**Background**
Drain contractors hire inspection equipment by the week and return it scratched, wet and sometimes dropped. Our rental fleet needs a tethered CCTV crawler for sewers, with a pan-and-rotate camera on a powered lift. It works from our existing cabinet, which holds the drum, the supply, the stop button and the console.

**Goals**
- Run in round pipes from 300 mm bore upward. Hold the lens within 15 mm of the pipe's axis from 300 to 600 mm.
- Look ahead, all round the wall and straight into side branches, in full HD with zoom. Also show the tether behind.
- Travel at 15 m/min or more in any of these pipes, and pull 120 N of tether.
- Carry a 0.3 kg clip-on locating sonde or laser ring at the camera.
- Let a hirer change the camera on site without opening the body, and warn of a leak before water gets in.
- Survive knocks on camera and lift without stripped gears.

**Constraints**
- 150 units a year, at a build cost of no more than 9,000 euros.
- At most 25 kg. It must pass a 600 mm round manhole cover.
- It is lowered on a two-leg bridle with DIN 5299 snap hooks of up to 8 mm wire, 300 N per leg. It may be hauled back with 500 N.
- IP68 to 10 m of water, -10 to 50 °C, silt and grit.
- Supply 110 V DC, 300 W. The tether ends in a six-pin plug with an M24 x 1.5 collar.
- The maker is a mid-sized equipment builder with its own machining, sheet metal and assembly, and regular suppliers of castings, mouldings, extrusions, gears, heat treatment, plating and circuit boards.

**Design reasoning**

**1. The 300 mm pipe sets the cross-section**

Wide-set wheels resist tipping, but in a small pipe they ride up the wall. I make the crawler 272 wide on 140 mm tyres that taper to 101 at their outer edge. That edge lies 135 from the centre plane, so the axle sits √(150² − 135²) − 50.5 = 15 below the pipe's centre. The crown is then 70 + 15 + 150 = 235 above the tyres' lowest point.

Square-edged tyres or rubber tracks of the same height and width would leave only 215. The folded rear housing alone needs 216, so both lose.

**2. Six wheels, two motors**

Four wheels would let the gear cases, 29 above the floor, ground on a step. A middle pair of 106 mm wheels hangs 17 above a flat floor. It touches the step before the gear cases can, and it drives.

Six hub motors would each give a sixth of the torque, and most of it is lost when only two wheels grip. Instead, one 90 W gearmotor per side turns an 8 mm lengthwise shaft, and three 2:1 bevel pairs drive that side's axles. Any wheel that grips can take the whole side's torque. Unequal speeds steer.

- Pull: 2 × 9 N m / 0.07 m = 257 N, against 120 N needed.
- Speed: the wheels turn at 63 rpm. In a 300 pipe they roll on a radius of 50.5, which gives 20 m/min; on a flat floor it is 28.
- A jammed wheel at the 14 N m peak puts 7 N m on the lengthwise shaft. That is 7,000 / 8 = 875 N on each shear face of a 3 mm spring pin, which bears about 3 kN.

Stock bevel gears keep cost down, but each mesh has to be set with shims.

**3. A parallelogram lift**

The lens must be 85 above the tyres' lowest point in a 300 pipe and 279 in a 600. A telescopic column with 200 of travel would have to stow in the 113 between deck and crown, so it needs at least three nested, sealed tubes. A single arm tips the camera by its whole swing.

Two 255 mm arms with parallel links keep the camera level. From 0 to 52 degrees they raise the lens from 95 to 296. Lowered, the carrier sinks between two prongs of the body.

Camera, carrier, lamp and accessory are estimated at 3.5 kg, so they need 3.5 × 9.81 × 0.255 = 8.8 N m with the arms level. Arms, links and brace, about 1.2 kg at half that lever, add 1.5. The drive is rated at 12 N m and peaks at 20. Two 50 N gas springs relieve it.

The single-start worm has a lead angle of 4.8 degrees and locks by itself, so there is no brake. A knock would then strip the worm wheel, so a disc-spring clutch grips it: 2 × 0.12 × 5.8 kN × 16.5 mm = 23 N m. With 10 per cent scatter it stays above the drive's 20 and below the 29 expected of the aluminium bronze teeth.

**4. A camera that rolls, tilts and unplugs**

Endless roll and 90 degrees of tilt each way cover the whole wall and every branch. A twelve-way slip ring carries the leads through the roll axis, which turns on one crossed roller bearing.

The 0.3 kg accessory clips to blind threads in the fork and its covers. It rolls with the fork but doesn't tilt. With its centre 60 off the roll axis it needs 0.3 × 9.81 × 0.06 = 0.18 N m; the roll is rated at 1 N m. The tilt has a clutch that slips at 1.8 N m and protects its gearhead; the roll has none.

The camera plugs into the carrier with a 40 mm pilot, a key pin and two O-rings. One M5 cone-point screw draws it home, so a hirer can swap it on site. The air that the plug pushes in leaves through a vent in the carrier's back, which a sealed M4 screw then closes.

**5. Gas inside, and few ways out**

Body, camera, carrier with lamp, and rear housing are each filled with nitrogen at 1 bar. At 10 m of water the pressures balance, and falling pressure shows a leak. The control and camera boards carry a pressure sensor each; carrier and rear housing have a 12 mm sensor board each. The console warns at a loss of 0.1 bar, corrected for temperature. Relief valves open at 1.5 bar; the carrier has no room for one, so the filling hose has its own. At that pressure the deck sees about 5.5 kN inside its seal, or 345 N on each of 16 M4 screws.

The wheel and roll seals have two opposed lips, because pressure can come from either side. The five large windows seal on their ground edges, so glass thickness doesn't alter the squeeze.

**6. Seeing behind**

One camera in the tail wall always looks along the tether. Another sits in a housing on the gearbox, 327 high when upright. A 3 N m torque hinge lets it fold aft to 216 for pipes under 400.

**7. Lowering and hauling**

Two bridle eyes stand over the estimated centre of mass and above it, so with the lift down the crawler hangs level but can be tipped by a line at the tail. A bent 6 x 14 stainless strip takes the 500 N haul. Treated as a simple beam, it sees 500 × 128 / 4 / 84 = 190 MPa, just under yield; its legs relieve it.

**8. Power and leads**

A bought converter makes 24 V. Motors at rated load, lamps, cameras and boards take about 256 W, or 284 W from the tether at 90 per cent efficiency. When the crawler is hauled, the wheel motors feed back. A chopper then burns up to 27.2² / 2.2 = 336 W in a resistor on the tub's floor.

The lift lead is clipped on top of the arms' brace and arches up as the lift sinks.

**How the pieces are made**

- Tub, deck, covers, hood, arms, carrier and camera housings: milled 6061-T6, anodised. A die-casting tool at, say, 60,000 euros adds 400 euros to each of the first year's tubs, and the seal faces would still need milling.
- Axles, pivot pins and camera shafts: turned 420 stainless, ground where bearings or seals run.
- Links, clutch plates, window ring and bail: laser-cut 304. Gear guards and zoom bracket: bent 5052 sheet.
- Spur and camera gears: hobbed. Worm wheel and bevel gears: stock parts.
- Tyres: compression-moulded NBR, bonded to their rims.
- Bought: motors, bearings, seals, gas springs, hinge, slip ring, zoom module, rear cameras, converter, modem and connectors.

**Assembly and service**

1. Build both lengthwise shafts with their bearing blocks and screw them into the tub.
2. Build motors, spur gears and gear plate on the motor block at the bench, then screw it down from above.
3. Fit the side covers with axles and bevel wheels, and set each mesh by shims.
4. Fit guards, modem, braking resistor, tail camera, converter and boards.
5. Screw the worm unit to the deck. Build clutch and lift shaft into the hood, and screw the hood to the deck from below. Plug in the looms and close the deck.
6. Add rear housing, arms, links, carrier and lamp.
7. Build the camera, plug it in, lock it and close the socket's vent.
8. Fit bail, lugs and wheels, fill body, camera, carrier and rear housing with nitrogen and test under water.

Wheels come off without breaking a seal.

**Check against the brief**

- 300 mm pipe: the rigid parts fit with the rear housing folded. The lead's arch is estimated at 226 under a 235 crown; to be tested.
- Lens on axis: met, 10 high at 300 and within reach at 600.
- Views: met in layout; picture and lighting to be tested.
- Speed: met, 20 m/min at worst against 15.
- Pull: the drive meets it. Grip needs a friction coefficient of 120 / 216 = 0.56 on a flat floor; to be tested. If the tyres slip, they need a softer rubber or the body ballast.
- Accessory: missed until it has a clip, which must be worked out to hold the chosen sonde and laser ring on the fork's threads. The drives bear it by calculation, 0.18 N m against 1 in roll and 10.3 against 12 in the lift.
- Camera change: met, with two screws, one for the lock and one for the vent.
- Leak warning: met in layout for body, camera, carrier with lamp, and rear housing, which all hold nitrogen and have pressure sensors. Missed for the gap between camera plug and socket, where only the O-rings and the sealed vent screw keep water off the contacts. The camera socket vents outward, because a vent into the carrier would let the gas out at each camera change. To be tested under water.
- Knocks: missed for the roll, where a hard twist can strip the gears. The roll must get a slip clutch before release; how it fits between gear and spindle has to be worked out, and a setting above the drive's peak of 1.5 N m that the gearhead still bears. The clutches of lift and tilt are to be tested, and the worm wheel's 29 N m is to be confirmed by its supplier.
- Mass: met by estimate, 22 kg against 25.
- Manhole: met only when tipped on end, where its 272 x 327 section is 425 across corners. Lowered, it is 750 long with the tether plug and won't pass a 600 cover level. On the way down and up a line on the tow bail must tip it, so that nobody reaches into the shaft.
- Bridle: met. The 12 mm eye takes 8 mm wire and sees about 8 MPa, or 40 with a notch factor of five, against a yield of about 240.
- Haul: the bail bears it by calculation, but its 190 MPa is close to the yield of about 205; a proof pull is to be made. The leash that ties the tether to the bail isn't in the model yet; it must be added, or the plug takes the pull.
- IP68, silt, grit and temperature: to be tested. At rated load 284 - 2 × 9 × 6.6 = 165 W turn to heat, mostly in the sealed body; how hot it gets in 50 °C air has to be worked out first.
- Supply: close at rated load, 284 W if the converter reaches 90 per cent. Both drives at their current limit could take 2 × 7.4 A × 24 V = 355 W. With about 40 W for lamps, cameras and boards that would be 395 / 0.9 = 439 W from the tether for a moment, over the 300 allowed. So the drive board holds both drives together to 9.3 A from the converter: (9.3 × 24 + 40) / 0.9 = 292 W. The motors of lift and camera can take 15 W more, so while they run the limit is 8.6 A: (8.6 × 24 + 40 + 15) / 0.9 = 290 W. A hard pull then goes slower; to be tested with the cabinet. The tether's own loss isn't counted: at 2.7 A, 1.1 ohm uses up the 8 W that are left. The buyer must give its resistance, and the current limits must come down to suit.
- Tether plug: met in size, as the tail socket has six pins and an M24 x 1.5 thread. The cabinet's pin layout and data signal must be asked of the buyer.
- Cost: not costed, so the 9,000 euros aren't shown; parts and labour must be priced before release. Milling without casting tools, stock gears and bought modules serve it.

The model doesn't have the roll's slip clutch, the accessory's clip, the tether's leash and the camera socket's water detector yet.

Accepted weak spots: the drives have no mechanical brake, friction alone holds the camera axes, and for pipes under 400 the rear housing must be folded by hand before the crawler is lowered. Not accepted, but open: the narrow gap between camera plug and socket has no sensor, so nothing warns of a leak there or of a forgotten vent screw. The socket must get a water detector; how it fits and is read has to be worked out.

design.py (build123d, millimetres) builds the pieces and their assembly, and ends with product, the parts list, where each made piece names the folder of its shop programs. Its other words: bodies: what moves as one, the first standing still; joins: how the copies of a body hold; joints: a tree, each at 0 in the pose drawn; stops: copies that meet at the end of a range; loops: pins that close a linkage; couples: gears, screws, belts and cables; rolls: how it runs on the floor; cables: drawn only; order: each copy with the way it comes from, and how far; show: about six seconds of the product at work; along: threaded on before the wire is fixed; yearly: how many are made in a year; spec: the ratings, loads, sizes and flows of such a product; drives: what moves each axis; tools: tool points with their payload. Part 1 of 5:

FILE: design.py
"""Tethered six-wheel sewer inspection crawler with a camera lift and a roll-and-tilt camera."""

from math import acos, atan2, cos, degrees, hypot, pi, radians, sin, sqrt, tan

from build123d import *


LEFT, RIGHT, FORE, AFT, UP, DOWN = (1, 0, 0), (-1, 0, 0), (0, -1, 0), (0, 1, 0), (0, 0, 1), (0, 0, -1)
SIDES = (1, -1)  # left, right
PITCH = {2: 0.4, 2.5: 0.45, 3: 0.5, 4: 0.7, 5: 0.8, 6: 1, 8: 1.25}  # ISO 261 coarse
GROOVE = {1: (1.6, 0.75), 1.5: (2.1, 1.15), 2: (2.7, 1.5)}  # width and depth for a cord, after ISO 3601-2
GLASS_GLAND, GLASS_FLOAT = 2 * GROOVE[1.5][1], 0.2  # a window is sealed on its ground edge, so that its thickness has no part in the squeeze
GLASS_T, GLASS_PLAY, GLASS_BEVEL = 4, 0.1, 1  # the bore guides the glass, and its bevel starts 0.3 smaller than the seated O-ring's bore
GLASS_RING = GLASS_BEVEL + GROOVE[1.5][0] / 2  # from the seat to the middle of the O-ring
LEAD_IN, EDGE_BREAK = 0.4, 0.4
SLIP = 0.04  # off a shaft or spigot that slides in
GRIP = 0.01  # off a seat that a ring is pressed into
DOWEL_HOLE, DOWEL_SLIP, IDLER_PIN_HOLE = 2.97, 3.02, 3.97
DOWEL_SLOT, DOWEL_SLOT_DEPTH = (4, DOWEL_SLIP + SLIP), 4.5  # the second dowel of a pair only keeps a piece from turning
SHIM = 0.3  # nominal; shims are picked or paired at assembly, from 0.1 to 0.6 and to within 0.03
VALVE_D, VALVE_PITCH = 7.7, 0.794  # ISO 4570 8V1

# Wheels; x from the centre plane
TYRE_D, TYRE_W, TYRE_RIBS, TYRE_X = 140, 38, 24, 97
MID_TYRE_D, MID_TYRE_W, MID_TYRE_RIBS = 106, 19, 20
RIM_D, HUB_D, HUB_X, RIM_FACE = 82, 88, 76, 136
BOSS_D, BOSS_END, RIM_PCD = 48, 131, 35
SPANNER_HOLES, SPANNER_HOLE_D, STUD_END, WHEEL_WASHER_T = (36, 4, 22.5), 5, 110.5, 1.6
AXLE_PITCH, AXLE_D, COLLAR_D, SQUARE = 148, 12, 15, 9
AXLE_X, BEARING_X, COLLAR_X, SQUARE_X, AXLE_END = 52, 63, 79, 88, 96
SEAT_D, SEAT_T, SPIGOT_D, SEAT_PCD, SEAT_RING = 60, 9, 36, 44, 52
SEAL_W, SEAL_X = 7, COLLAR_X + 0.3
KEY_W, KEY_L, KEY_X, KEY_FLOOR = 4, 10, 57.5, 3.5  # DIN 6885 B
AXLE_YS = (-AXLE_PITCH, 0, AXLE_PITCH)

# Body; origin midway between the middle wheels
TUB_HALF, TUB_TOP, TUB_BOTTOM, BELLY = 61, 43, -41, -27
PRONG_IN, PRONG_Y, PRONG_BEVEL, NOTCH_R, NOSE_Y, TAIL_Y = 44.5, -198, 4, 7.5, -168, 240
TUB_CORNERS = [((PRONG_Y + 14, TUB_TOP), (PRONG_Y, TUB_TOP - 14)), ((PRONG_Y, TUB_BOTTOM + 8), (PRONG_Y + 8, TUB_BOTTOM)),
               ((TAIL_Y - 13, TUB_BOTTOM), (TAIL_Y, TUB_BOTTOM + 13))]  # the slopes at brow, chin and heel
BAY = (-45, 45, -153, 226, 10.5)
FLOOR, PAD_TOP, PAD_HALF, LEDGE, LEDGE_TOP, STOP_W, STOP_L = -18, -12, 30, 12, -10, 7, 3
GEAR_WINDOW = (-173.5, 193, -27, 27, 8)
COVER, COVER_T = (-185.5, 205, -40, 40, 10), 5
COVER_X = TUB_HALF + COVER_T
COVER_ENDS = (-181, 200.5)
COVER_SCREWS = [(-157 + 50 * k, z) for z in (-35, 35) for k in range(8)] + [(y, z) for y in COVER_ENDS for z in (-24, 24)]
DECK_HALF, DECK_FRONT, DECK_T, DECK_SINK = 59, -172, 9, 3.5
DECK_SCREWS = [(s * 53, -94 + 75 * k) for s in SIDES for k in range(5)] + [(x, y) for x in (-44, 0, 44) for y in (-163, 234)]
LUG_Y, LUG_T, LUG_SCREW, LUG_HOLES = -18, 8, 4, (-14, 14)  # over the centre of mass with the lift down
LUG_EYE_D, LUG_EYE_H, LUG_EAR_T = 12, 21, 5  # for a DIN 5299 snap hook of up to 8 wire
SOCKET_Z, TETHER_PLUG_L, VALVE_AT = 18, 112, (-26, 212)
VENT_AT = (26, 212)
TAIL_CAMERA = (26, -7)  # it looks aft along the tether, with its own light, however the rear housing is folded
BAIL_T, BAIL_H, BAIL_R, BAIL_START, BAIL_END, BAIL_Z, BAIL_SCREWS = 6, 14, 9, 210, 345, 35, (218, 231)

# Drive train
SHAFT_X, SHAFT_D = 43, 8
BEVEL_M, BEVEL_WHEEL, BEVEL_PINION, BEVEL_FACE, PINION_BACK, PINION_PIN = 1.5, 30, 15, 8, 30, 26.7
BLOCK_Y, BLOCK_T, FOOT_H, BLOCK_SCREWS, BLOCK_BOSS = PINION_BACK + 1.5, 10, 12, (16, 23.5), 14
MOTOR_PLATE_T, MOTOR_PLATE_HALF, MOTOR_PLATE_TOP, MOTOR_FOOT = 5, 44, 42, [(s * 7.5, 42.3) for s in SIDES]
BLOCK_HOLES = [(s * x, y + BLOCK_Y + BLOCK_T / 2) for s in SIDES for y in AXLE_YS for x in BLOCK_SCREWS]
SPUR_M, SPUR_TEETH, SPUR_Y, SPUR_FACE, SPUR_L, SPUR_PIN = 1, 32, PINION_BACK + 7 + SHIM, (8.7, 17.7), 18.4, 6.2
# A shim on each side of the middle bearing places a long shaft and takes up its end float; the other two bearings float.
# A shim behind each bevel gear then sets that mesh to 0.2 of backlash, within 0.03.
GEAR_PLATE_Y, GEAR_PLATE_SCREWS, GEAR_PLATE_DOWELS = 57, (-4, 37), [(s * 7.5, -4) for s in SIDES]
MOTOR_WAY, LINK_WAY = (39, 37), (7, 40.5)  # notches in both plates hold the leads clear of the spur gears
SHAFT_START, SHAFT_END = 15 - AXLE_PITCH, AXLE_PITCH + 40
SHAFT_PINS = [y + PINION_PIN for y in AXLE_YS] + [SPUR_Y + SPUR_PIN]
MOTOR_X, MOTOR_D, MOTOR_L, MOTOR_PCD, MOTOR_PILOT = 20, 36, 135, 28, 22  # the usual face of 36 mm planetary gearheads
MOTOR_SHAFT_D = SHAFT_D - 0.02  # 8 f7: gear and bearing slide on, so that no press bears on the gearhead
MOTOR_Z = sqrt((SPUR_M * SPUR_TEETH) ** 2 - (SHAFT_X - MOTOR_X) ** 2)

# Boards
BOARD_T, SPACER_H = 1.6, 35
PRESSURE_BOARD_D = 12
BOARD_Z = FLOOR + SPACER_H
DRIVE_BOARD, DRIVE_BOARD_Y = (86, 62), 99
CONTROL_BOARD, CONTROL_BOARD_Y = (86, 86), 176
DRIVE_HOLES = [(x, y) for x in (-30, 30) for y in (-26, 26)]
CONTROL_HOLES = [(x, y) for x in (-30, 30) for y in (-38, 38)]
SPACER_HOLES = [(x, DRIVE_BOARD_Y + y) for x, y in DRIVE_HOLES] + [(x, CONTROL_BOARD_Y + y) for x, y in CONTROL_HOLES]
CONVERTER_Y, CONVERTER_HOLES = 118, [(x, y) for x in (-15, 15) for y in (-40, 40)]
EARTH_Y, EARTH_TAG_T, EARTH_TAG_L, EARTH_WASHER_T = 197, 0.8, 12, 0.5  # the washer lies under the tag and bites through the anodising
MODEM_Y, MODEM_HOLES = -136, [(s * 24.5, 0) for s in SIDES]
GUARD_Y, GUARD_L, GUARD_T, GUARD_X, GUARD_H, GUARD_FLANGES, GUARD_HOLES = 160, 33, 1, 29.5, 32.3, (10, 15), [(23, y) for y in (-10, 10)]
GUARD_SCREWS = [(s * x, GUARD_Y + y) for s in SIDES for x, y in GUARD_HOLES]
RESISTOR_AT, RESISTOR_H, RESISTOR_HOLES = (-32.5, DRIVE_BOARD_Y), 10, [(0, s * 15) for s in SIDES]
RESISTOR_SCREWS = [(RESISTOR_AT[0] + x, RESISTOR_AT[1] + y) for x, y in RESISTOR_HOLES]
FLOOR_HOLES = SPACER_HOLES + GUARD_SCREWS + RESISTOR_SCREWS + [(x, CONVERTER_Y + y) for x, y in CONVERTER_HOLES] + [(x, MODEM_Y + y) for x, y in MODEM_HOLES]
CAMERA_BOARD, CAMERA_BOARD_Y, CAMERA_BOARD_X = (42, 46), 36, 34
CAMERA_HOLES = [(-16, -15), (-16, 15), (1, 0)]
LED_BOARD_D, LED_LEADS, LED_RING_BORE, RING_LEADS, CONVERTER_H = 19, 6.5, 31, -17.8, 16
DRIVE_SOCKETS = {"supply": (0, 24), "left motor": (18, -20), "right motor": (-18, -20), "signals": (37, 8), "feed": (-37, 13), "brake": (-37, -15)}
CONTROL_SOCKETS = {"feed": (-37, -26), "signals": (37, -22), "left encoder": (37, -3), "right encoder": (37, 11), "lift": (-19, -26), "height": (-3, -26),
                   "head": (19, -26), "nose": (19, -15), "modem": (2, -15)}
CAMERA_SOCKETS = {"slip ring": (17.5, 2.5), "tilt motor": (17.5, 14), "roll motor": (17.5, -15), "pressure lamp": (17.5, -6.7), "camera": (-17.5, -0.5)}

# Lift; heights above the deck
ARM_L, ARM_ANGLE, ARM_TOP_ANGLE = 255, 47, 52
ARM_PIVOT, LINK_PIVOT, SPRING_PIVOT = (96, 37), (46, 12), (-143, 11)
LIFT_HALF, ARM_X, ARM_T, ARM_HUB_T, LINK_T, LINK_W = 43, 44.1, 8, 11, 6, 15
LINK_BOSS, LINK_BOSS_D = 2, 13  # the links stand on bosses, and so pass the gas springs by 2.6 and their pins' heads by 3.2
LINK_SEAT, LINK_X = LIFT_HALF + LINK_BOSS, ARM_X + LINK_BOSS
LINK_LOCK_X = 37
ARCH, ARCH_FROM, ARCH_TO, ARM_HUB_L, ARM_EYE_L = 22, 55, 185, 42, 12
SPRING_EYE, SPRING_X, EYE_T, SPRING_TUBE, SPRING_ROD = (98, 12), 36, 7, 130, 112
ANCHOR_HALF, SPRING_BOSS_X = SPRING_X - EYE_T / 2 - 0.1, SPRING_X + EYE_T / 2 + 0.1
BRACE_S, BRACE_L, BRACE_T, BRACE_SCREWS = 172, 52, 8, (-17, 17)
PIVOT_D, BUSH_D, PIVOT_L, PIVOT_HEAD, HUB_WASHER_D, HUB_WASHER_T = 8, 10, 7.5, 3, 22, 2
PIVOT_SHANK, PIVOT_SEAT, PIVOT_THREAD, PIVOT_RELIEF, PIVOT_END, PIVOT_TAP = PIVOT_D - 0.03, 4.5, 5, 1.2, 13.5, 10.5
HOOD_HALF, HOOD_H, HOOD_FRONT, HOOD_BEVEL = 26, 47, -108, 11
PLINTH_Y, PLINTH_H, GEARBOX_Y, GEARBOX_END, GEARBOX_H, GEARBOX_BROW = 36, 23, 57, 140, 67, 12
GEAR_ROOM, CEILING = (-31, 31, 63, 127, 7.5), 58
HOOD_SCREWS = [(s * x, y) for s in SIDES for x, y in ((18.5, -96), (18.5, -40), (18.5, 16), (35, 62), (35, 130))]
HOOD_DOWELS = [(18.5, -68), (-35, 78)]
DECK_SLOT, DECK_WINDOW = (25.5, 119), (-13.8, 13.8, -45, 128.5, 5.2)
LEAD_D, LEAD_X, LEAD_Y, LEAD_PLUG_H, ELBOW_H, ELBOW_L = 7, 6, 26, 16, 12, 18
LEAD_SLACK, LEAD_BOW, ELBOW_TURN = (24, 28, 120), (52, 73, 85), -15  # the crowns of the lift lead's two bows, from the deck and from the carrier
CLIP_W, CLIP_T, CLIP_REACH = 8, 1.5, 9
ANCHOR_T, ANCHOR_EAR, ANCHOR_SCREWS = 4, 13, (-14, 14)
NOSE_L, NOSE_H, NOSE_LAMP_X, NOSE_LAMP_Z, NOSE_SCREWS = 22, 52, 12, 20, (8, 32)
NOSE_LIP, NOSE_GLASS_D, NOSE_SINK = 2, 17, 3.5
NOSE_REFLECTOR = NOSE_L - NOSE_LIP - GLASS_FLOAT - GLASS_T - BOARD_T

# Lift drive
WORM_M, WORM_PD, WHEEL_TEETH, WHEEL_W, WHEEL_PIN = 1.5, 18, 30, 14, 24  # 533 N on the teeth at 12 N m, 1022 N where the clutch slips; they bear 1290 N
CLUTCH_D, CLUTCH_FACE_D, CLUTCH_FLANGE_T, CLUTCH_PLATE_T, CLUTCH_SQUARE = 25, 40, 3.5, 4, 21
CLUTCH_THREAD, CLUTCH_NUT_T, CLUTCH_NOSE_D = 20, 6, 18  # for a DIN 981 KM4 nut, M20 x 1
CLUTCH_SPRING = (40, 20.4, 2.25, 2.55)  # DIN 2093 A 40: 3.15 high when free, 5.8 kN as fitted
CLUTCH_SHOULDER = WHEEL_W / 2 + CLUTCH_PLATE_T - 0.5
CLUTCH_NUT_X = WHEEL_W / 2 + CLUTCH_PLATE_T + CLUTCH_SPRING[3]
CLUTCH_THREAD_X = (CLUTCH_SHOULDER + 1.5, WHEEL_PIN - 3.5)
WORM_LEAD = pi * WORM_M  # at 4.8 degrees the worm locks by itself
WORM_CENTRES = (WORM_PD + WORM_M * WHEEL_TEETH) / 2
WORM_Z = ARM_PIVOT[1] - WORM_CENTRES
WORM_L, WORM_THREAD, WORM_NECK, WORM_BEARING = 48, (13, 35), 12.6, (10, 22, 6)
WORM_BORE, WORM_FLAT, WORM_SOCKET = 6.06, 2.53, 15  # for a 6 mm shaft, 5.5 over its flat
WHEEL_ROOM, WHEEL_CEILING = (-9.5, 9.5, ARM_PIVOT[0] - 21, ARM_PIVOT[0] + 21, 7.5), 63
WORM_Y = ARM_PIVOT[0] - sum(WORM_THREAD) / 2
BRACKET_R, BRACKET_HALF, BRACKET_H, BRACKET_WING = 13.5, 23, 12, 36
BRACKET_SCREWS, BRACKET_DOWELS = [(s * 18.5, y) for s in SIDES for y in (14.5, 31)], [(s * 18.5, 23) for s in SIDES]
FLANGE_T, FLANGE_SINK, FLANGE_SCREW_X, LIFT_MOTOR_PCD, LIFT_MOTOR_L = 5, 3, 15, 17, 88
LIFT_SHAFT_D, LIFT_BUSH_D, LIFT_RING_X, BUSH_RING = 12, 16, 39, 8
POT_X, POT_SET, POT_SCREWS = -24, 11, (-15, 15)

# Rear housing; origin on the gearbox's top, in the joint to its cover
REAR_DEPTH, REAR_PANEL, REAR_COVER_T = 24, 8, 8
REAR_Y = GEARBOX_END - REAR_COVER_T
REAR_SIDE = [(41, 0), (49, 48), (48, 78), (15, 111), (13, 138)]
REAR_ROOM, REAR_FLOOR = [(32, 18), (38, 48), (37, 73), (11, 99)], -21
REAR_SCREWS = [(s * x, z) for s in SIDES for x, z in ((35, 6), (44, 48), (39, 80), (8, 108))]
REAR_CAMERA_Z, REAR_ELBOW, DECK_ELBOW = 80, (-8, 36), (-8, 162)
HINGE_R, HINGE_Z, HINGE_HALF, HINGE_LEAF, HINGE_T, HINGE_HOLE = 5, 49, 25, 32, 3, (15, 26)  # it folds the housing aft, to 216 above the floor, for a 300 pipe
RELIEF_AT, RELIEF_WAY = (-31, -12, 95), (-sqrt(0.5), 0, sqrt(0.5))
REAR_FILL_AT, REAR_FILL_WAY = (31, -12, 95), (sqrt(0.5), 0, sqrt(0.5))
REAR_BOARD_AT = (-24, REAR_FLOOR, 45)

# Carrier and lamp; origin on the roll axis, in the carrier's face
TOP_PIVOT = (60, 64)
TOP_LINK_PIVOT = tuple(t + b - a for t, a, b in zip(TOP_PIVOT, ARM_PIVOT, LINK_PIVOT))
CARRIER_R, CARRIER_T, CARRIER_TOP, LAMP_SEAT, CARRIER_ELBOW_Y = 32, 32, 73, 46, 50
SCALLOP_R, SCALLOP_L, SCALLOP_D, SCALLOP_STEP, YOKE_BLEND = 35, 16, 7, 22.5, 7.5
JUNCTION, PASSAGE_Z, PASSAGE_END, DROP_Y = (-18.5, 18.5, 17, 30, 3.5), 38, 62, 26.5
PLUG_D, PILOT_L, PLUG_NOSE_D, PLUG_L, INSERT_D = 40, 10, 32, 20, 20  # the sealed nose passes 4 clear of the lock screw's thread
PLUG_RINGS, KEY_PIN_Z, PEG_Z, VENT_Z = (14, 17.4), 24.5, -8.2, -13
LOCK_Y, LOCK_Z, LOCK_SEAT, LOCK_DRAW = 5, -34, 3, 0.2  # the cone bears on one flank of its seat, and draws the collar home
LAMP_X, LAMP_R, LAMP_FRONT, LAMP_L, LAMP_BEZEL_T = 24.5, 25.5, -1, 38, 12
LAMP_GLASS_D, LAMP_SPIGOT, LAMP_CUP_D, LAMP_BORE, LAMP_FLOOR = 35, 9, 39.7, 32, 19
LAMP_GLASS_SEAT = LAMP_FRONT - LAMP_SPIGOT + GLASS_T + GLASS_FLOAT
LAMP_SCREW_Y, LAMP_BEZEL_SCREW_X, LAMP_SINK, LAMP_WAY = 8, 47, 2.5, (15.5, 23.5)

# Camera neck; lengths forward of the carrier's face
COLLAR_RING_D, COLLAR_RING_T, NECK_D, NECK_START, NECK_END, NECK_FLANGE_T = 58, 8, 50, 8.5, 63, 4
NECK_BORE, NECK_RING, CAGE_START, CAGE_L = 46.5, 52, 30, 15
ROLL_SEAL, ROLL_SEAL_START, ROLL_BEARING, ROLL_BEARING_START, ROLL_WASHER_T = (24, 32), NECK_START + 1, (20, 36, 8), 17, 2.5
ROLL_BEARING_END = ROLL_BEARING_START + ROLL_BEARING[2]
NECK_FLOOR = ROLL_BEARING_END - 0.3  # the split outer ring stands 0.18 to 0.3 proud, so that the retainer bears on it alone
ROLL_GEAR_START = ROLL_BEARING_END + ROLL_WASHER_T
NECK_SCREWS = [(31 * cos(radians(a)), 31 * sin(radians(a))) for a in (45, 135, 225, 315)]
CAGE_SCREWS = [(20.7 * cos(radians(a)), 20.7 * sin(radians(a))) for a in (45, 135, 225, 315)]
FINE_M, PINION_TEETH, ROLL_TEETH, IDLER_TEETH, TILT_TEETH = 0.5, 17, 42, 70, 72
ROLL_MOTOR_Z = FINE_M * (PINION_TEETH + ROLL_TEETH) / 2
ROLL_SQUARE, ROLL_GEAR_HUB, ROLL_GEAR_T, SLIP_RING_START, SLIP_RING_L, SLIP_RING_D = 10, 3.5, 8.5, -5, 19, 12.5
SMALL_MOTOR_L, SMALL_SCREW_R, MOTOR_WALL, PINION_START, PINION_HUB, PINION_L = 48, 5.5, 3, 5.3, 4, 9
JOURNAL_D, JOURNAL_L = 5, 2.5
PINION_BORE, PINION_FLAT = 3.04, 1.02  # for a 3 mm shaft, 2.5 over its flat

# Camera fork and block; origin on the tilt axis
TILT_AXIS, FORK_HALF, CHEEK_T, FORK_GAP, BRIDGE_Y = 136, 42, 6, 28, 38
FORK_TIP, FORK_BACK, FORK_H, FORK_R = -36, TILT_AXIS - NECK_END, 34, 20
CHEEK_SCREWS = [(y, s * 30.5) for s in SIDES for y in (68, 31, -8)] + [(-32.5, 0)]
CHEEK_PLUGS, FORK_TOP_SCREW = [(-18, 1), (-18, 13), (40, 18)], (-21, 68)  # blind threads for the clip of a sonde or laser ring; screws keep them clean
CHEEK_SINK, CHEEK_RECESS, FORK_PAD, FORK_FITTINGS = 3.5, 3, 3, (11, 54)
CHEEK_FLOOR, CHEEK_WALL, CHEEK_SEAL, TILT_BOSS_X, TILT_GEAR_X = 31, 9.5, 7, 36, (37.6, 42)
IDLER_Y, TILT_MOTOR_Y = FINE_M * (IDLER_TEETH + TILT_TEETH) / 2, 52.5
TILT_MOTOR_Z = -sqrt((FINE_M * (IDLER_TEETH + PINION_TEETH) / 2) ** 2 - (TILT_MOTOR_Y - IDLER_Y) ** 2)
STEADY_FOOT, STEADY_X, STEADY_SCREWS = (55.5, 62.5, -6.5, 9), (42.6, 44.8), [(59, z) for z in (-3, 5.5)]
TILT_SEAL_D, TILT_SEAL_X, TILT_SEAT_X = 15, (28.9, 31.2), 32
TILT_FACE_D, TILT_LINING_BORE, TILT_LINING_T, TILT_WEB_X, TILT_PLATE_T = 28, 20, 0.5, (39, 40), 0.8
TILT_HUB_D, TILT_HUB_SQUARE, TILT_THREAD_X, TILT_NUT_T = 14, 11, (42.2, 46), 3  # the thread is M10 x 0.75
TILT_SPRING = (28, 10.2, 0.8, 1.35)  # 1.75 high when free, 500 N as fitted
TILT_PLATE_X = TILT_WEB_X[1] + TILT_LINING_T
BLOCK_HALF, BLOCK_R, BARREL_D, BARREL_BACK, BLOCK_FRONT, BEZEL_T = 27, 35, 74, -17, -30, 9
BLOCK_ROOM, BLOCK_FLOOR, TILT_SQUARE, TILT_CORNERS, TILT_PILOT_X, TILT_PILOT_D = 20, 18, 7, 8.8, 23.5, 9
TRUNNION_END, TRUNNION_PAD, TRUNNION_GLAND = 19, 8, 8.2  # the right wall is thicker from just ahead of the trunnion, for its thread
TRUNNION_RAMP, RAMP_ANGLE = 1.2, 15  # lead-in for its O-ring, after ISO 3601-2
TRUNNION_MOUTH, TRUNNION_THREAD = TRUNNION_GLAND + 2 * TRUNNION_RAMP * tan(radians(RAMP_ANGLE)), TRUNNION_RAMP + GROOVE[1][0]
CAMERA_LEDS = [(0, 29), (18, 19), (18, -19), (0, -29), (-18, -19), (-18, 19)]
BEZEL_SCREWS = [(x, z) for x in (-15, 15) for z in (-30.5, 30.5)]
WINDOW_D, APERTURE, LED_GLASS_D, LED_GLASS_SINK, BEZEL_SINK = 37, 32, 7, 3.3, 2.5
WINDOW_RING_D, WINDOW_RING_T, WINDOW_SCREWS = 41, 1.2, [(x, z) for x in (-8.5, 8.5) for z in (-21, 21)]
BEZEL_POCKET = BOARD_T + WINDOW_RING_T
WINDOW_SEAT = BEZEL_POCKET + GLASS_FLOAT + GLASS_T
ZOOM_HALF_H, ZOOM_SCREWS, ZOOM_FOOT = 16, (-18, 2), (9, -21.3)


# ---------------------------------------------------------------- planes, outlines and standard features


def at_x(x):
    return Plane.YZ.offset(x)


def at_y(y):
    """Sketch plane with axes x and z; it extrudes forward."""
    return Plane.XZ.offset(-y)


def at_z(z):
    return Plane.XY.offset(z)


def place(point, way, x_dir=None):
    """A place whose z axis points along way."""
    return Location(Plane(point, x_dir or (LEFT if abs(way[0]) < 0.5 else AFT), way))


def ring_of(pcd, count, start=0):
    return [(pcd / 2 * cos(radians(start + 360 * k / count)), pcd / 2 * sin(radians(start + 360 * k / count))) for k in range(count)]


def rect(u0, u1, v0, v1, r=0, grow=0, mode=Mode.ADD):
    with Locations(((u0 + u1) / 2, (v0 + v1) / 2)):
        if r:
            RectangleRounded(u1 - u0 + 2 * grow, v1 - v0 + 2 * grow, r + grow, mode=mode)
        else:
            Rectangle(u1 - u0, v1 - v0, mode=mode)


def disc(u, v, d, mode=Mode.ADD):
    with Locations((u, v)):
        Circle(d / 2, mode=mode)


def outline(*corners, mode=Mode.ADD):
    """A polygon; a third number rounds that corner."""
    points = [c[:2] for c in corners]
    if sum(a[0] * b[1] - a[1] * b[0] for a, b in zip(points, points[1:] + points[:1])) < 0:
        points.reverse()
    with BuildSketch(mode=Mode.PRIVATE) as shape:
        Polygon(*points, align=None)
        for u, v, r in (c for c in corners if len(c) == 3):
            fillet(shape.vertices().sort_by_distance((u, v, 0))[0], r)
    add(shape.sketch, mode=mode)


def mirrored(half):
    return [*half, *[(-c[0], *c[1:]) for c in reversed(half)]]


def web(a, b):
    """Two circles (u, v, radius) and the band between their tangents."""
    along = atan2(b[1] - a[1], b[0] - a[0])
    spread = acos((a[2] - b[2]) / hypot(b[0] - a[0], b[1] - a[1]))
    rim = lambda c, angle: (c[0] + c[2] * cos(along + angle), c[1] + c[2] * sin(along + angle))
    with BuildSketch(mode=Mode.PRIVATE) as band:
        with BuildLine():
            ThreePointArc(rim(a, spread), rim(a, pi), rim(a, -spread))
            Line(rim(a, -spread), rim(b, -spread))
            ThreePointArc(rim(b, -spread), rim(b, 0), rim(b, spread))
            Line(rim(b, spread), rim(a, spread))
        make_face()
    add(band.sketch)


def turn(*rows):
    """Revolves rows of (diameter, z) about z; a third number chamfers that corner."""
    corners, points = [Vector(row[0] / 2, row[1]) for row in rows], []
    for k, (row, here) in enumerate(zip(rows, corners)):
        beside = (corners[k - 1], corners[(k + 1) % len(rows)])
        points += [here + (other - here).normalized() * row[2] for other in beside] if len(row) == 3 else [here]
    with BuildSketch(Plane.XZ, mode=Mode.PRIVATE) as half:
        outline(*[(p.X, p.Y) for p in points])
    revolve(half.sketch, Axis.Z)


def sink(points, way, *rows):
    """Round holes of rows (diameter, depth) in the face that looks along way."""
    with BuildPart(mode=Mode.PRIVATE) as tool:
        turn((0, 0), *[(d, -depth) for d, depth in rows], *([(0, -rows[-1][1])] if rows[-1][0] else []))
    with Locations(*[place(p, way) for p in points]):
        add(tool.part, mode=Mode.SUBTRACT)


def drill(points, way, d, depth):
    sink(points, way, (d, 0), (d, depth))


def ream(points, way, d, depth):
    sink(points, way, (d + 2 * LEAD_IN, 0), (d, LEAD_IN), (d, depth))


def tap(points, way, d, depth):
    """A blind thread over its tapping hole."""
    core, deep = d - PITCH[d], depth + 1.6 * PITCH[d]
    sink(points, way, (d, 0), (d, depth), (core, depth), (core, deep), (0, deep + 0.3 * core))


def counterbore(points, way, d, depth, head, head_depth):
    sink(points, way, (head, 0), (head, head_depth), (d, head_depth), (d, depth))


def countersink(points, way, d, depth, head):
    sink(points, way, (head, 0), (d, (head - d) / 2), (d, depth))


def groove(plane, path, cord, into=-1):
    """The groove for a seal cord along path(grow)."""
    width, depth = GROOVE[cord]
    with BuildSketch(plane, mode=Mode.PRIVATE) as band:
        add(path(width / 2))
        add(path(-width / 2), mode=Mode.SUBTRACT)
    extrude(band.sketch, depth, dir=plane.z_dir * into, mode=Mode.SUBTRACT)


def window_bore(points, way, d, depth):
    """Guides a glass to its seat at that depth, past the closed groove of its O-ring."""
    bore, gland, far = d + GLASS_PLAY, d + GLASS_GLAND, depth - GLASS_BEVEL
    near = far - GROOVE[1.5][0]
    sink(points, way, (bore + 2 * LEAD_IN, 0), (bore, LEAD_IN), (bore, near), (gland, near), (gland, far), (bore, far), (bore, depth))


def pivot_seat(at, way, wall=None):
    """An 8 H7 seat for the shank of a pivot pin, and its thread, blind or through that wall."""
    ream([at], way, PIVOT_D, PIVOT_SEAT)
    if wall:
        drill([at], way, PIVOT_THREAD, wall)
    else:
        tap([Vector(at) - Vector(way) * PIVOT_SEAT], way, PIVOT_THREAD, PIVOT_TAP)


def flats(across, z0, z1):
    """Mills a square on a shaft."""
    with BuildSketch(at_z(z0), mode=Mode.PRIVATE) as waste:
        Circle(2 * across)
        Rectangle(across - 2 * SLIP, across - 2 * SLIP, mode=Mode.SUBTRACT)
    extrude(waste.sketch, z1 - z0, dir=UP, mode=Mode.SUBTRACT)


def square_hole(plane, across, length):
    with BuildSketch(plane, mode=Mode.PRIVATE) as hole:
        Rectangle(across, across)
    extrude(hole.sketch, length, mode=Mode.SUBTRACT)


def flatted_bore(d, flat, length):
    """For a motor's shaft with its flat on +x."""
    with BuildSketch(mode=Mode.PRIVATE) as bore:
        Circle(d / 2)
        rect(flat, d, -d, d, mode=Mode.SUBTRACT)
    extrude(bore.sketch, length, dir=UP, mode=Mode.SUBTRACT)
    countersink([(0, 0, 0)], DOWN, d - 1.4, 1.1, d + 0.6)


def edges_at(part, axis, value):
    return part.edges().filter_by(lambda e: all(abs(e.position_at(t).dot(axis.direction) - value) < 1e-4 for t in (0, 0.4, 1)))


def square_edges(part):
    """The outside edges at which two faces meet square."""
    faces = {}
    for face in part.faces():
        for edge in face.edges():
            faces.setdefault(edge, []).append(face)

    def is_square(edge):
        a, b = (face.normal_at(edge @ 0.5) for face in faces[edge])
        return abs(a.dot(b)) < 0.1 and not part.part.is_inside(edge @ 0.5 + (a - b) * 0.1)

    return part.edges().filter_by(is_square)


def half_tooth(module, teeth, r, backlash):
    """Half the angle that a 20 degree involute tooth spans at radius r."""
    pitch_r, pressure = module * teeth / 2, radians(20)
    there = acos(min(1, pitch_r * cos(pressure) / r))
    return (pi * module / 2 - backlash) / (2 * pitch_r) + tan(pressure) - pressure - tan(there) + there


def backlash_of(module):
    return 0.04 + 0.04 * module


def gear_outline(module, teeth):
    """An involute spur gear with a tooth on +x."""
    tip, root = module * (teeth / 2 + 1), module * (teeth / 2 - 1.25)
    start = max(root, module * teeth / 2 * cos(radians(20)))
    radii = (start, (start + tip) / 2, tip)

    def flank(k, side, r):
        angle = 2 * pi * k / teeth + side * half_tooth(module, teeth, r, backlash_of(module))
        return Vector(r * cos(angle), r * sin(angle))

    edges = []
    for k in range(teeth):
        for side in (-1, 1):
            edges.append(Edge.make_three_point_arc(*[flank(k, side, r) for r in radii]))
            if start > root:
                edges.append(Edge.make_line(flank(k, side, root), flank(k, side, start)))
        edges += [Edge.make_line(flank(k, -1, tip), flank(k, 1, tip)), Edge.make_line(flank(k, 1, root), flank(k + 1, -1, root))]
    add(Face(Wire(edges)))


def bevel_teeth(teeth, mate, bore, web_z, hub, phase):
    """A straight bevel gear with its apex at the origin; hub: the row (diameter, z) behind the teeth."""
    cone, reach = atan2(teeth, mate), BEVEL_M * hypot(teeth, mate) / 2
    along, out = Vector(sin(cone), 0, cos(cone)), Vector(cos(cone), 0, -sin(cone))
    toe = 1 - BEVEL_FACE / reach
    row = lambda rise, share: (2 * share * (along * reach + out * rise).X, share * (along * reach + out * rise).Z)
    inner, heel = row((reach * cos(cone) - web_z / toe) / sin(cone), toe), row(-2 * BEVEL_M, 1)
    turn((bore, web_z), inner, row(BEVEL_M, toe), row(BEVEL_M, 1), heel, (hub[0], heel[1]), hub, (bore, hub[1], 0.3))
    virtual = teeth / cos(cone)

    def gap(share):
        def flank(side, rise):
            r = BEVEL_M * (virtual / 2 + rise)
            angle = pi / virtual - half_tooth(BEVEL_M, virtual, r, backlash_of(BEVEL_M))
            return (along * reach + out * (r * cos(angle) - BEVEL_M * virtual / 2) + Vector(0, side * r * sin(angle), 0)) * share

        a, b = ([flank(side, rise) for rise in (-1.25, 0, 1.15)] for side in (-1, 1))
        return Wire([Edge.make_three_point_arc(*a), Edge.make_line(a[2], b[2]), Edge.make_three_point_arc(*b[::-1]), Edge.make_line(b[0], a[0])])

    with PolarLocations(0, teeth, phase):
        add(Solid.make_loft([gap(toe - 0.05), gap(1.05)], ruled=True), mode=Mode.SUBTRACT)


def loop_round(box, gap):
    """The path of a seal that runs round a pocket."""

    def path(grow):
        with BuildSketch(mode=Mode.PRIVATE) as loop:
            rect(*box, grow=gap + grow)
        return loop.sketch

    return path


def circle_path(d, centres=((0, 0),)):
    def path(grow):
        with BuildSketch(mode=Mode.PRIVATE) as loop:
            with Locations(*centres):
                Circle(d / 2 + grow)
        return loop.sketch

    return path


deck_path, cover_path, lamp_path = loop_round(BAY, 2.8), loop_round(GEAR_WINDOW, 2.8), loop_round(JUNCTION, 2.5)


def hood_path(grow):
    narrow, wide = HOOD_HALF - 2.8 + grow, LIFT_HALF - 2.8 + grow
    front, step, back = HOOD_FRONT + 3 - grow, PLINTH_Y + 3 - grow, GEARBOX_END - 3 + grow
    with BuildSketch(mode=Mode.PRIVATE) as loop:
        outline(*mirrored([(narrow, front, 5 + grow), (narrow, step, 4.5 - grow), (wide, step, 5 + grow), (wide, back, 5 + grow)]))
    return loop.sketch


def nose_path(grow):
    """A figure of eight round both nose lamps, pinched in for the screws."""
    r, waist = 11.7 + grow, 4.5 - grow
    rise = sqrt((r + waist) ** 2 - NOSE_LAMP_X**2)
    u, v = NOSE_LAMP_X * waist / (r + waist), rise * r / (r + waist)
    with BuildSketch(mode=Mode.PRIVATE) as loop:
        with BuildLine():
            for s in SIDES:
                ThreePointArc((s * u, -s * v), (s * (NOSE_LAMP_X + r), 0), (s * u, s * v))
                ThreePointArc((s * u, s * v), (0, s * (rise - waist)), (-s * u, s * v))
        make_face()
    return loop.sketch


def rear_room(grow):
    with BuildSketch(mode=Mode.PRIVATE) as loop:
        outline(*mirrored([(x, z, 7) for x, z in REAR_ROOM]))
        if grow:
            offset(amount=grow)
    return loop.sketch


def rear_path(grow):
    return rear_room(2.2 + grow)


def cheek_outline(inset):
    front, back, high = FORK_TIP + inset, FORK_BACK - inset, FORK_H - inset
    rear_r = 7.5 + CHEEK_WALL - inset if inset else 4
    with BuildSketch(mode=Mode.PRIVATE) as cheek:
        outline((front, -high, FORK_R - inset), (back, -high, rear_r), (back, high, rear_r), (front, high, FORK_R - inset))
    return cheek.sketch


def cheek_path(grow):
    return cheek_outline(CHEEK_SEAL - grow)


def led_hexagon(margin):
    with BuildSketch(mode=Mode.PRIVATE) as hexagon:
        outline(*CAMERA_LEDS)
        offset(amount=margin)
    return hexagon.sketch


def bezel_path(grow):
    return led_hexagon(5.8 + grow)


def barrel_outline():
    Circle(BARREL_D / 2)
    Rectangle(2 * BLOCK_HALF, BARREL_D + 2, mode=Mode.INTERSECT)


# ---------------------------------------------------------------- body


def make_tub():
    with BuildPart() as tub:
        with BuildSketch(at_x(0)):
            outline(*[end for slope in TUB_CORNERS for end in slope], (TAIL_Y, TUB_TOP))
        extrude(amount=TUB_HALF, both=True)
        # the notch between the prongs takes the lowered carrier; the tunnel clears silt
        with BuildSketch(at_z(TUB_TOP)):
            rect(-PRONG_IN, PRONG_IN, PRONG_Y - 20, NOSE_Y, NOTCH_R)
            for s in SIDES:
                outline((s * TUB_HALF, PRONG_Y), (s * TUB_HALF, PRONG_Y + PRONG_BEVEL), (s * (TUB_HALF - PRONG_BEVEL), PRONG_Y))
        extrude(amount=TUB_BOTTOM - TUB_TOP, mode=Mode.SUBTRACT)
        with BuildSketch(at_z(BELLY)):
            rect(-PRONG_IN, PRONG_IN, PRONG_Y, TAIL_Y)
        extrude(amount=TUB_BOTTOM - BELLY, mode=Mode.SUBTRACT)
        chamfer(square_edges(tub).filter_by(lambda e: abs(e.center().Z - BELLY) > 1), EDGE_BREAK)
        # bay, with a pad, a locating ledge and two lengthwise stops for each pair of bearing blocks
        with BuildSketch(at_z(TUB_TOP)):
            rect(*BAY)
        extrude(amount=FLOOR - TUB_TOP, mode=Mode.SUBTRACT)
        for y in AXLE_YS:
            back = y + BLOCK_Y + BLOCK_T
            for width, top in ((PAD_HALF, PAD_TOP), (LEDGE, LEDGE_TOP)):
                with BuildSketch(at_z(FLOOR)):
                    rect(-width, width, y + BLOCK_Y - 2, back + STOP_L if y else GEAR_PLATE_Y)
                extrude(amount=top - FLOOR)
            with BuildSketch(at_z(PAD_TOP)):
                for x in (-PAD_HALF, PAD_HALF - STOP_W):
                    rect(x, x + STOP_W, back, back + STOP_L)
            extrude(amount=LEDGE_TOP - PAD_TOP)
        groove(at_z(TUB_TOP), deck_path, 2)
        for s in SIDES:
            # gear case, open to the bay along the long shaft
            with BuildSketch(at_x(s * TUB_HALF)):
                rect(*GEAR_WINDOW)
            extrude(amount=-s * (TUB_HALF - PRONG_IN - 3), mode=Mode.SUBTRACT)
            with BuildSketch(at_x(s * TUB_HALF)):
                rect(SHAFT_START - 9, GEAR_WINDOW[1], FLOOR, GEAR_WINDOW[3], GEAR_WINDOW[4])
            extrude(amount=-s * (TUB_HALF - BAY[1]), mode=Mode.SUBTRACT)
            groove(at_x(s * TUB_HALF), cover_path, 2, -s)
            tap([(s * TUB_HALF, y, z) for y, z in COVER_SCREWS], (s, 0, 0), 3, 6)
            ream([(s * TUB_HALF, y, 0) for y in COVER_ENDS], (s, 0, 0), DOWEL_HOLE, 7)
            tap([(s * TUB_HALF, y, BAIL_Z) for y in BAIL_SCREWS], (s, 0, 0), 5, 9.5)
        tap([(x, y, TUB_TOP) for x, y in DECK_SCREWS], UP, 4, 8)
        tap([(x, y, PAD_TOP) for x, y in BLOCK_HOLES], UP, 4, 9.5)
        tap([(x, y, LEDGE_TOP) for x, y in MOTOR_FOOT], UP, 4, 9.5)
        tap([(x, y, FLOOR) for x, y in FLOOR_HOLES], UP, 3, 6)
        tap([(0, EARTH_Y, FLOOR)], UP, 4, 5.8)
        drill([(0, TAIL_Y, SOCKET_Z)], AFT, 20, TAIL_Y - BAY[3])  # M20 x 1.5 for the tail socket
        drill([(TAIL_CAMERA[0], TAIL_Y, TAIL_CAMERA[1])], AFT, 20, TAIL_Y - BAY[3] + 1)  # M20 x 1.5 for the lower rear camera
    return tub.part


def make_side_cover():
    """x runs aft, z outward."""
    with BuildPart() as cover:
        with BuildSketch():
            rect(*COVER)
        extrude(amount=COVER_T)
        chamfer(edges_at(cover, Axis.Z, COVER_T), 1.5)
        for y in AXLE_YS:  # the lip under each spigot clamps the bearings' outer rings, by a shim that is picked for 0 to 0.03 of nip
            ream([(y, 0, COVER_T)], UP, SPIGOT_D, COVER_X - BEARING_X + SHIM)
            drill([(y, 0, COVER_T)], UP, 24, COVER_T)
            countersink([(y + u, v, 0) for u, v in ring_of(SEAT_PCD, 4, 45)], DOWN, 3.4, COVER_T, 6.72)
        groove(at_z(COVER_T), circle_path(SEAT_RING, [(y, 0) for y in AXLE_YS]), 1.5)
        drill([(y, z, COVER_T) for y, z in COVER_SCREWS], UP, 3.4, COVER_T)
        ream([(COVER_ENDS[0], 0, 0)], DOWN, DOWEL_SLIP, COVER_T)
        with BuildSketch():  # the rear dowel only keeps the cover from turning
            with Locations((COVER_ENDS[1], 0)):
                SlotOverall(*DOWEL_SLOT)
        extrude(amount=COVER_T, mode=Mode.SUBTRACT)
    return cover.part


def make_deck():
    """z = 0 is its top."""
    with BuildPart() as deck:
        with BuildSketch():
            outline(*mirrored([(DECK_HALF, DECK_FRONT, 10), (DECK_HALF, TAIL_Y, 4)]))
        extrude(amount=-DECK_T)
        chamfer(edges_at(deck, Axis.Z, 0), 2)
        counterbore([(x, y, 0) for x, y in DECK_SCREWS], UP, 4.5, DECK_T, 7.5, DECK_SINK)
        tap([(x, SPRING_PIVOT[0], 0) for x in ANCHOR_SCREWS], UP, 3, 6)
        drill([(*VALVE_AT, 0), (*VENT_AT, 0)], UP, 8, DECK_T)  # M8 x 1
        drill([(*DECK_ELBOW, 0)], UP, 12, DECK_T)  # M12 x 1.5
        for s in SIDES:
            tap([(s * DECK_HALF, LUG_Y + y, LUG_SCREW - DECK_T) for y in LUG_HOLES], (s, 0, 0), 4, 9.5)
        # under the hood
        groove(Plane.XY, hood_path, 1.5)
        drill([(x, y, 0) for x, y in HOOD_SCREWS], UP, 3.4, DECK_T)
        drill([(x, y, -DECK_T) for x, y in HOOD_SCREWS], DOWN, 6, DECK_SINK)
        drill([(x, WORM_Y + y, 0) for x, y in BRACKET_SCREWS], UP, 4, DECK_T)  # M4
        # hood and worm bracket each have one reamed hole, and a slot that points at it
        for (x, y), (u, v) in (HOOD_DOWELS, [(x, WORM_Y + y) for x, y in BRACKET_DOWELS]):
            ream([(u, v, 0)], UP, DOWEL_SLIP, DECK_T)
            with BuildSketch():
                with Locations((x, y)):
                    SlotOverall(*DOWEL_SLOT, rotation=degrees(atan2(v - y, u - x)))
            extrude(amount=-DOWEL_SLOT_DEPTH, mode=Mode.SUBTRACT)
        with BuildSketch():
            rect(*DECK_WINDOW)
            with Locations(*[(s * DECK_SLOT[0], DECK_SLOT[1]) for s in SIDES]):
                SlotOverall(20, 11, rotation=90)
        extrude(amount=-DECK_T, mode=Mode.SUBTRACT)
    return deck.part


def make_bridle_lug():
    """z outward, y up; the lowering bridle hooks into the eye, which stands clear above the deck."""
    half, rim = LUG_HOLES[1] + 6, LUG_EYE_D / 2 + 4
    with BuildPart() as lug:
        with BuildSketch():
            outline(*mirrored([(half, 0.1), (half, DECK_T + 2, 2)]))
        extrude(amount=LUG_T - LUG_EAR_T)
        with BuildSketch(at_z(LUG_T - LUG_EAR_T)):
            outline(*mirrored([(half, 0.1), (half, DECK_T + 2, 2), (rim, DECK_T + 2, 5.5), (rim, LUG_EYE_H + rim, rim - 0.5)]))
        extrude(amount=LUG_EAR_T)
        countersink([(0, LUG_EYE_H, LUG_T)], UP, LUG_EYE_D, LUG_EAR_T, LUG_EYE_D + 2)
        countersink([(0, LUG_EYE_H, LUG_T - LUG_EAR_T)], DOWN, LUG_EYE_D, 2, LUG_EYE_D + 2)
        drill([(x, LUG_SCREW, LUG_T) for x in LUG_HOLES], UP, 4.5, LUG_T)
    return lug.part


def make_tow_bail():
    with BuildPart() as bail:
        with BuildSketch():
            for grow, mode in ((BAIL_T, Mode.ADD), (0, Mode.SUBTRACT)):
                outline(*mirrored([(TUB_HALF + grow, BAIL_START - BAIL_END), (TUB_HALF + grow, grow - BAIL_T, BAIL_R + grow)]), mode=mode)
        extrude(amount=BAIL_H / 2, both=True)
        drill([(TUB_HALF + BAIL_T, y - BAIL_END, 0) for y in BAIL_SCREWS], LEFT, 5.5, 2 * (TUB_HALF + BAIL_T))
    return bail.part


def make_valve_cap():
    with BuildPart() as cap:
        turn((16, 0), (28, 0, 0.5), (28, 7), (18, 14), (0, 14), (0, 12.6), (6.9, 12.6), (6.9, 11.2), (VALVE_D, 11.2), (VALVE_D, 3), (16, 3))  # 8V1
    return cap.part


# ---------------------------------------------------------------- wheel drives


def make_bearing_seat():
    """The spigot ends short of the inner bearing's face, so that the cover clamps the outer rings against the shoulder."""
    inner, outer, end = BEARING_X + 0.4 - COVER_X, COLLAR_X - COVER_X, SEAL_X + SEAL_W + 1 - COVER_X
    with BuildPart() as seat:
        turn((28 - GRIP, inner, LEAD_IN), (SPIGOT_D - 0.03, inner, LEAD_IN), (SPIGOT_D - 0.03, 0), (SEAT_D, 0, 0.3), (SEAT_D, SEAT_T, 2), (35, SEAT_T),
             (35, end, 1), (16, end), (16, end - 1), (24, end - 1), (24, outer, LEAD_IN), (28 - GRIP, outer))
        tap([(u, v, 0) for u, v in ring_of(SEAT_PCD, 4, 45)], DOWN, 3, 6)
    return seat.part


def make_axle():
    collar, square, end = COLLAR_X - AXLE_X, SQUARE_X - AXLE_X, AXLE_END - AXLE_X - 0.3
    with BuildPart() as axle:
        turn((0, 0.3), (AXLE_D, 0.3, LEAD_IN), (AXLE_D, collar), (COLLAR_D, collar, 0.5), (COLLAR_D, square, 0.3), (AXLE_D, square), (AXLE_D, end, 0.5), (0, end))
        flats(SQUARE, square, end)
        with BuildSketch(at_x(KEY_FLOOR)):  # the keyseat runs out at the end, where the washer keeps the key in
            with Locations((0, KEY_X - AXLE_X - 0.4)):
                SlotCenterToCenter(KEY_L + 1, KEY_W, rotation=90)
        extrude(amount=KEY_W, mode=Mode.SUBTRACT)
        tap([(0, 0, 0.3)], DOWN, 4, 8)
        tap([(0, 0, end)], UP, 6, 12)
    return axle.part


def make_long_shaft():
    length = SHAFT_END - SHAFT_START
    with BuildPart() as shaft:
        turn((0, 0), (SHAFT_D, 0, 0.5), (SHAFT_D, length, 0.5), (0, length))
        drill([(0, SHAFT_D / 2, y - SHAFT_START) for y in SHAFT_PINS], AFT, 3, SHAFT_D)
    return shaft.part


def make_spur_gear():
    front, back = SPUR_FACE
    with BuildPart() as gear:
        with BuildSketch(at_z(front)):
            gear_outline(SPUR_M, SPUR_TEETH)
        extrude(amount=back - front)
        turn((0, 0), (12, 0), (12, 1), (16, 1, 0.4), (16, back), (10.4, back), (10.4, SPUR_L), (0, SPUR_L))
        ream([(0, 0, 0)], DOWN, SHAFT_D + 0.02, SPUR_L)
        drill([(0, 8, SPUR_PIN)], AFT, 3, 16)
    return gear.part

def make_shaft_block():
    """Origin on the shaft; x outward, y up."""
    inner, top = LEDGE - SHAFT_X, PAD_TOP + FOOT_H
    with BuildPart() as block:
        with BuildSketch() as side:
            Circle(BLOCK_BOSS)
            rect(inner, 0, PAD_TOP, top)
            fillet(side.vertices().sort_by_distance((-BLOCK_BOSS, top, 0))[0], 2.1)
        extrude(amount=BLOCK_T / 2, both=True)
        for s in SIDES:
            ream([(0, 0, s * BLOCK_T / 2)], (0, 0, s), 22 - GRIP, BLOCK_T / 2)
        drill([(x - SHAFT_X, top, 0) for x in BLOCK_SCREWS], AFT, 4.5, FOOT_H)
    return block.part


def lead_notches():
    for s in SIDES:
        for x, z in (MOTOR_WAY, LINK_WAY):
            rect(s * x - 3.2, s * x + 3.2, z - 2.5, z + 10, 2.2, mode=Mode.SUBTRACT)


def make_motor_block():
    """Both motors, their gears and the gear plate are built on it at the bench, and it is screwed down from above; z forward, y up."""
    stem, under = LEDGE - SLIP, MOTOR_Z - 15
    with BuildPart() as block:
        with BuildSketch():
            outline(*mirrored([(stem, LEDGE_TOP), (stem, under, 2.2), (29, under), (38, BLOCK_BOSS + 1.5, 6), (MOTOR_PLATE_HALF, BLOCK_BOSS + 1.5), (MOTOR_PLATE_HALF, MOTOR_PLATE_TOP)]))
            lead_notches()
        extrude(amount=-MOTOR_PLATE_T)
        with BuildSketch():
            rect(-stem, stem, LEDGE_TOP, LEDGE_TOP + FOOT_H)
            disc(0, GEAR_PLATE_SCREWS[1], 7)
        extrude(amount=BLOCK_Y - GEAR_PLATE_Y)
        ream([(s * MOTOR_X, MOTOR_Z, 0) for s in SIDES], UP, MOTOR_PILOT, MOTOR_PLATE_T)
        drill([(s * MOTOR_X + u, MOTOR_Z + v, 0) for s in SIDES for u, v in ring_of(MOTOR_PCD, 4, 45)], UP, 3.4, MOTOR_PLATE_T)
        drill([(x, LEDGE_TOP + FOOT_H, BLOCK_Y - y) for x, y in MOTOR_FOOT], AFT, 4.5, FOOT_H)
        tap([(0, y, BLOCK_Y - GEAR_PLATE_Y) for y in GEAR_PLATE_SCREWS], DOWN, 3, 8.5)
        ream([(x, y, BLOCK_Y - GEAR_PLATE_Y) for x, y in GEAR_PLATE_DOWELS], DOWN, DOWEL_HOLE, 6.5)
    return block.part


def make_gear_plate():
    """Carries the free ends of both gearhead shafts, and walls the spur gears off from the boards; z forward, y up."""
    side, under = SHAFT_X - SPUR_M * (SPUR_TEETH / 2 + 2), SPUR_M * (SPUR_TEETH / 2 + 2)
    with BuildPart() as plate:
        with BuildSketch():
            outline(*mirrored([(side, LEDGE_TOP + 0.5, 2), (side, under, under - 1), (MOTOR_PLATE_HALF, under), (MOTOR_PLATE_HALF, MOTOR_PLATE_TOP)]))
            lead_notches()
        extrude(amount=-MOTOR_PLATE_T)
        ream([(s * MOTOR_X, MOTOR_Z, 0) for s in SIDES], UP, 16 - GRIP, MOTOR_PLATE_T)
        ream([(x, y, 0) for x, y in GEAR_PLATE_DOWELS], UP, DOWEL_SLIP, MOTOR_PLATE_T)
        drill([(0, y, 0) for y in GEAR_PLATE_SCREWS], UP, 3.4, MOTOR_PLATE_T)
    return plate.part


def make_gear_guard():
    """Keeps the grease of a rear bevel pair off the control board and the supply leads; z = 0 is the tub's floor."""
    foot, brim, inside = GUARD_X - GUARD_FLANGES[0], GUARD_X + GUARD_FLANGES[1], GUARD_X - GUARD_T
    with BuildPart() as guard:
        with BuildSketch(at_y(0)):
            outline((foot, 0), (GUARD_X, 0, 2 * GUARD_T), (GUARD_X, GUARD_H - GUARD_T, GUARD_T), (brim, GUARD_H - GUARD_T), (brim, GUARD_H),
                    (inside, GUARD_H, 2 * GUARD_T), (inside, GUARD_T, GUARD_T), (foot, GUARD_T))
        extrude(amount=GUARD_L / 2, both=True)
        drill([(x, y, GUARD_T) for x, y in GUARD_HOLES], UP, 3.4, GUARD_T)
    return guard.part


# ---------------------------------------------------------------- wheels


def ribbed_tyre(d, width, ribs, crown, shoulder, gap, deep, flange):
    """A tyre that tapers outward to lie in a round pipe; z = 0 is its inner face."""

    def section(drop):
        r, edge = d / 2 - drop, shoulder / 2 - drop / 4
        with BuildSketch(Plane.XZ, mode=Mode.PRIVATE) as half:
            with BuildLine():
                Polyline((edge, width), (RIM_D / 2, width), (RIM_D / 2, 0), (r, 0), (r, crown))
                chord = hypot(r - edge, width - crown)
                RadiusArc((r, crown), (edge, width), -chord * max(1.15, 0.55 * chord / (r - edge)))
            make_face()
        return half.sketch

    with BuildPart() as tyre:
        revolve(section(0), Axis.Z)
        with BuildSketch():
            with PolarLocations(d / 2, ribs, 180 / ribs):
                Rectangle(d - RIM_D - 4, gap)
        extrude(amount=width, mode=Mode.SUBTRACT)
        revolve(section(deep), Axis.Z)
        if flange:
            drill([(0, 0, width)], UP, HUB_D, flange)
    return tyre.part


def make_tyre():
    return ribbed_tyre(TYRE_D, TYRE_W, TYRE_RIBS, crown=12, shoulder=101, gap=7, deep=7, flange=2)


def make_middle_tyre():
    return ribbed_tyre(MID_TYRE_D, MID_TYRE_W, MID_TYRE_RIBS, crown=7, shoulder=95, gap=4, deep=4, flange=0)


def make_wheel_hub():
    drum, end, square, floor = TYRE_X - HUB_X, BOSS_END - HUB_X, SQUARE_X - HUB_X, AXLE_END - HUB_X
    with BuildPart() as hub:
        turn((38, 0, 0.5), (HUB_D, 0, 1.5), (HUB_D, drum, 0.5), (BOSS_D - SLIP, drum), (BOSS_D - SLIP, end, 0.5), (20, end, 0.5), (20, floor),
             (SQUARE - 1, floor), (SQUARE - 1, square), (38, square))
        square_hole(at_z(square), SQUARE, floor - square)
        tap([(u, v, end) for u, v in ring_of(RIM_PCD, 6)], UP, 4, 10)
        sink([(-HUB_D / 2, 0, drum / 2)], RIGHT, (5, 0), (5, 8), (0, 9.5))  # for a tommy bar
    return hub.part
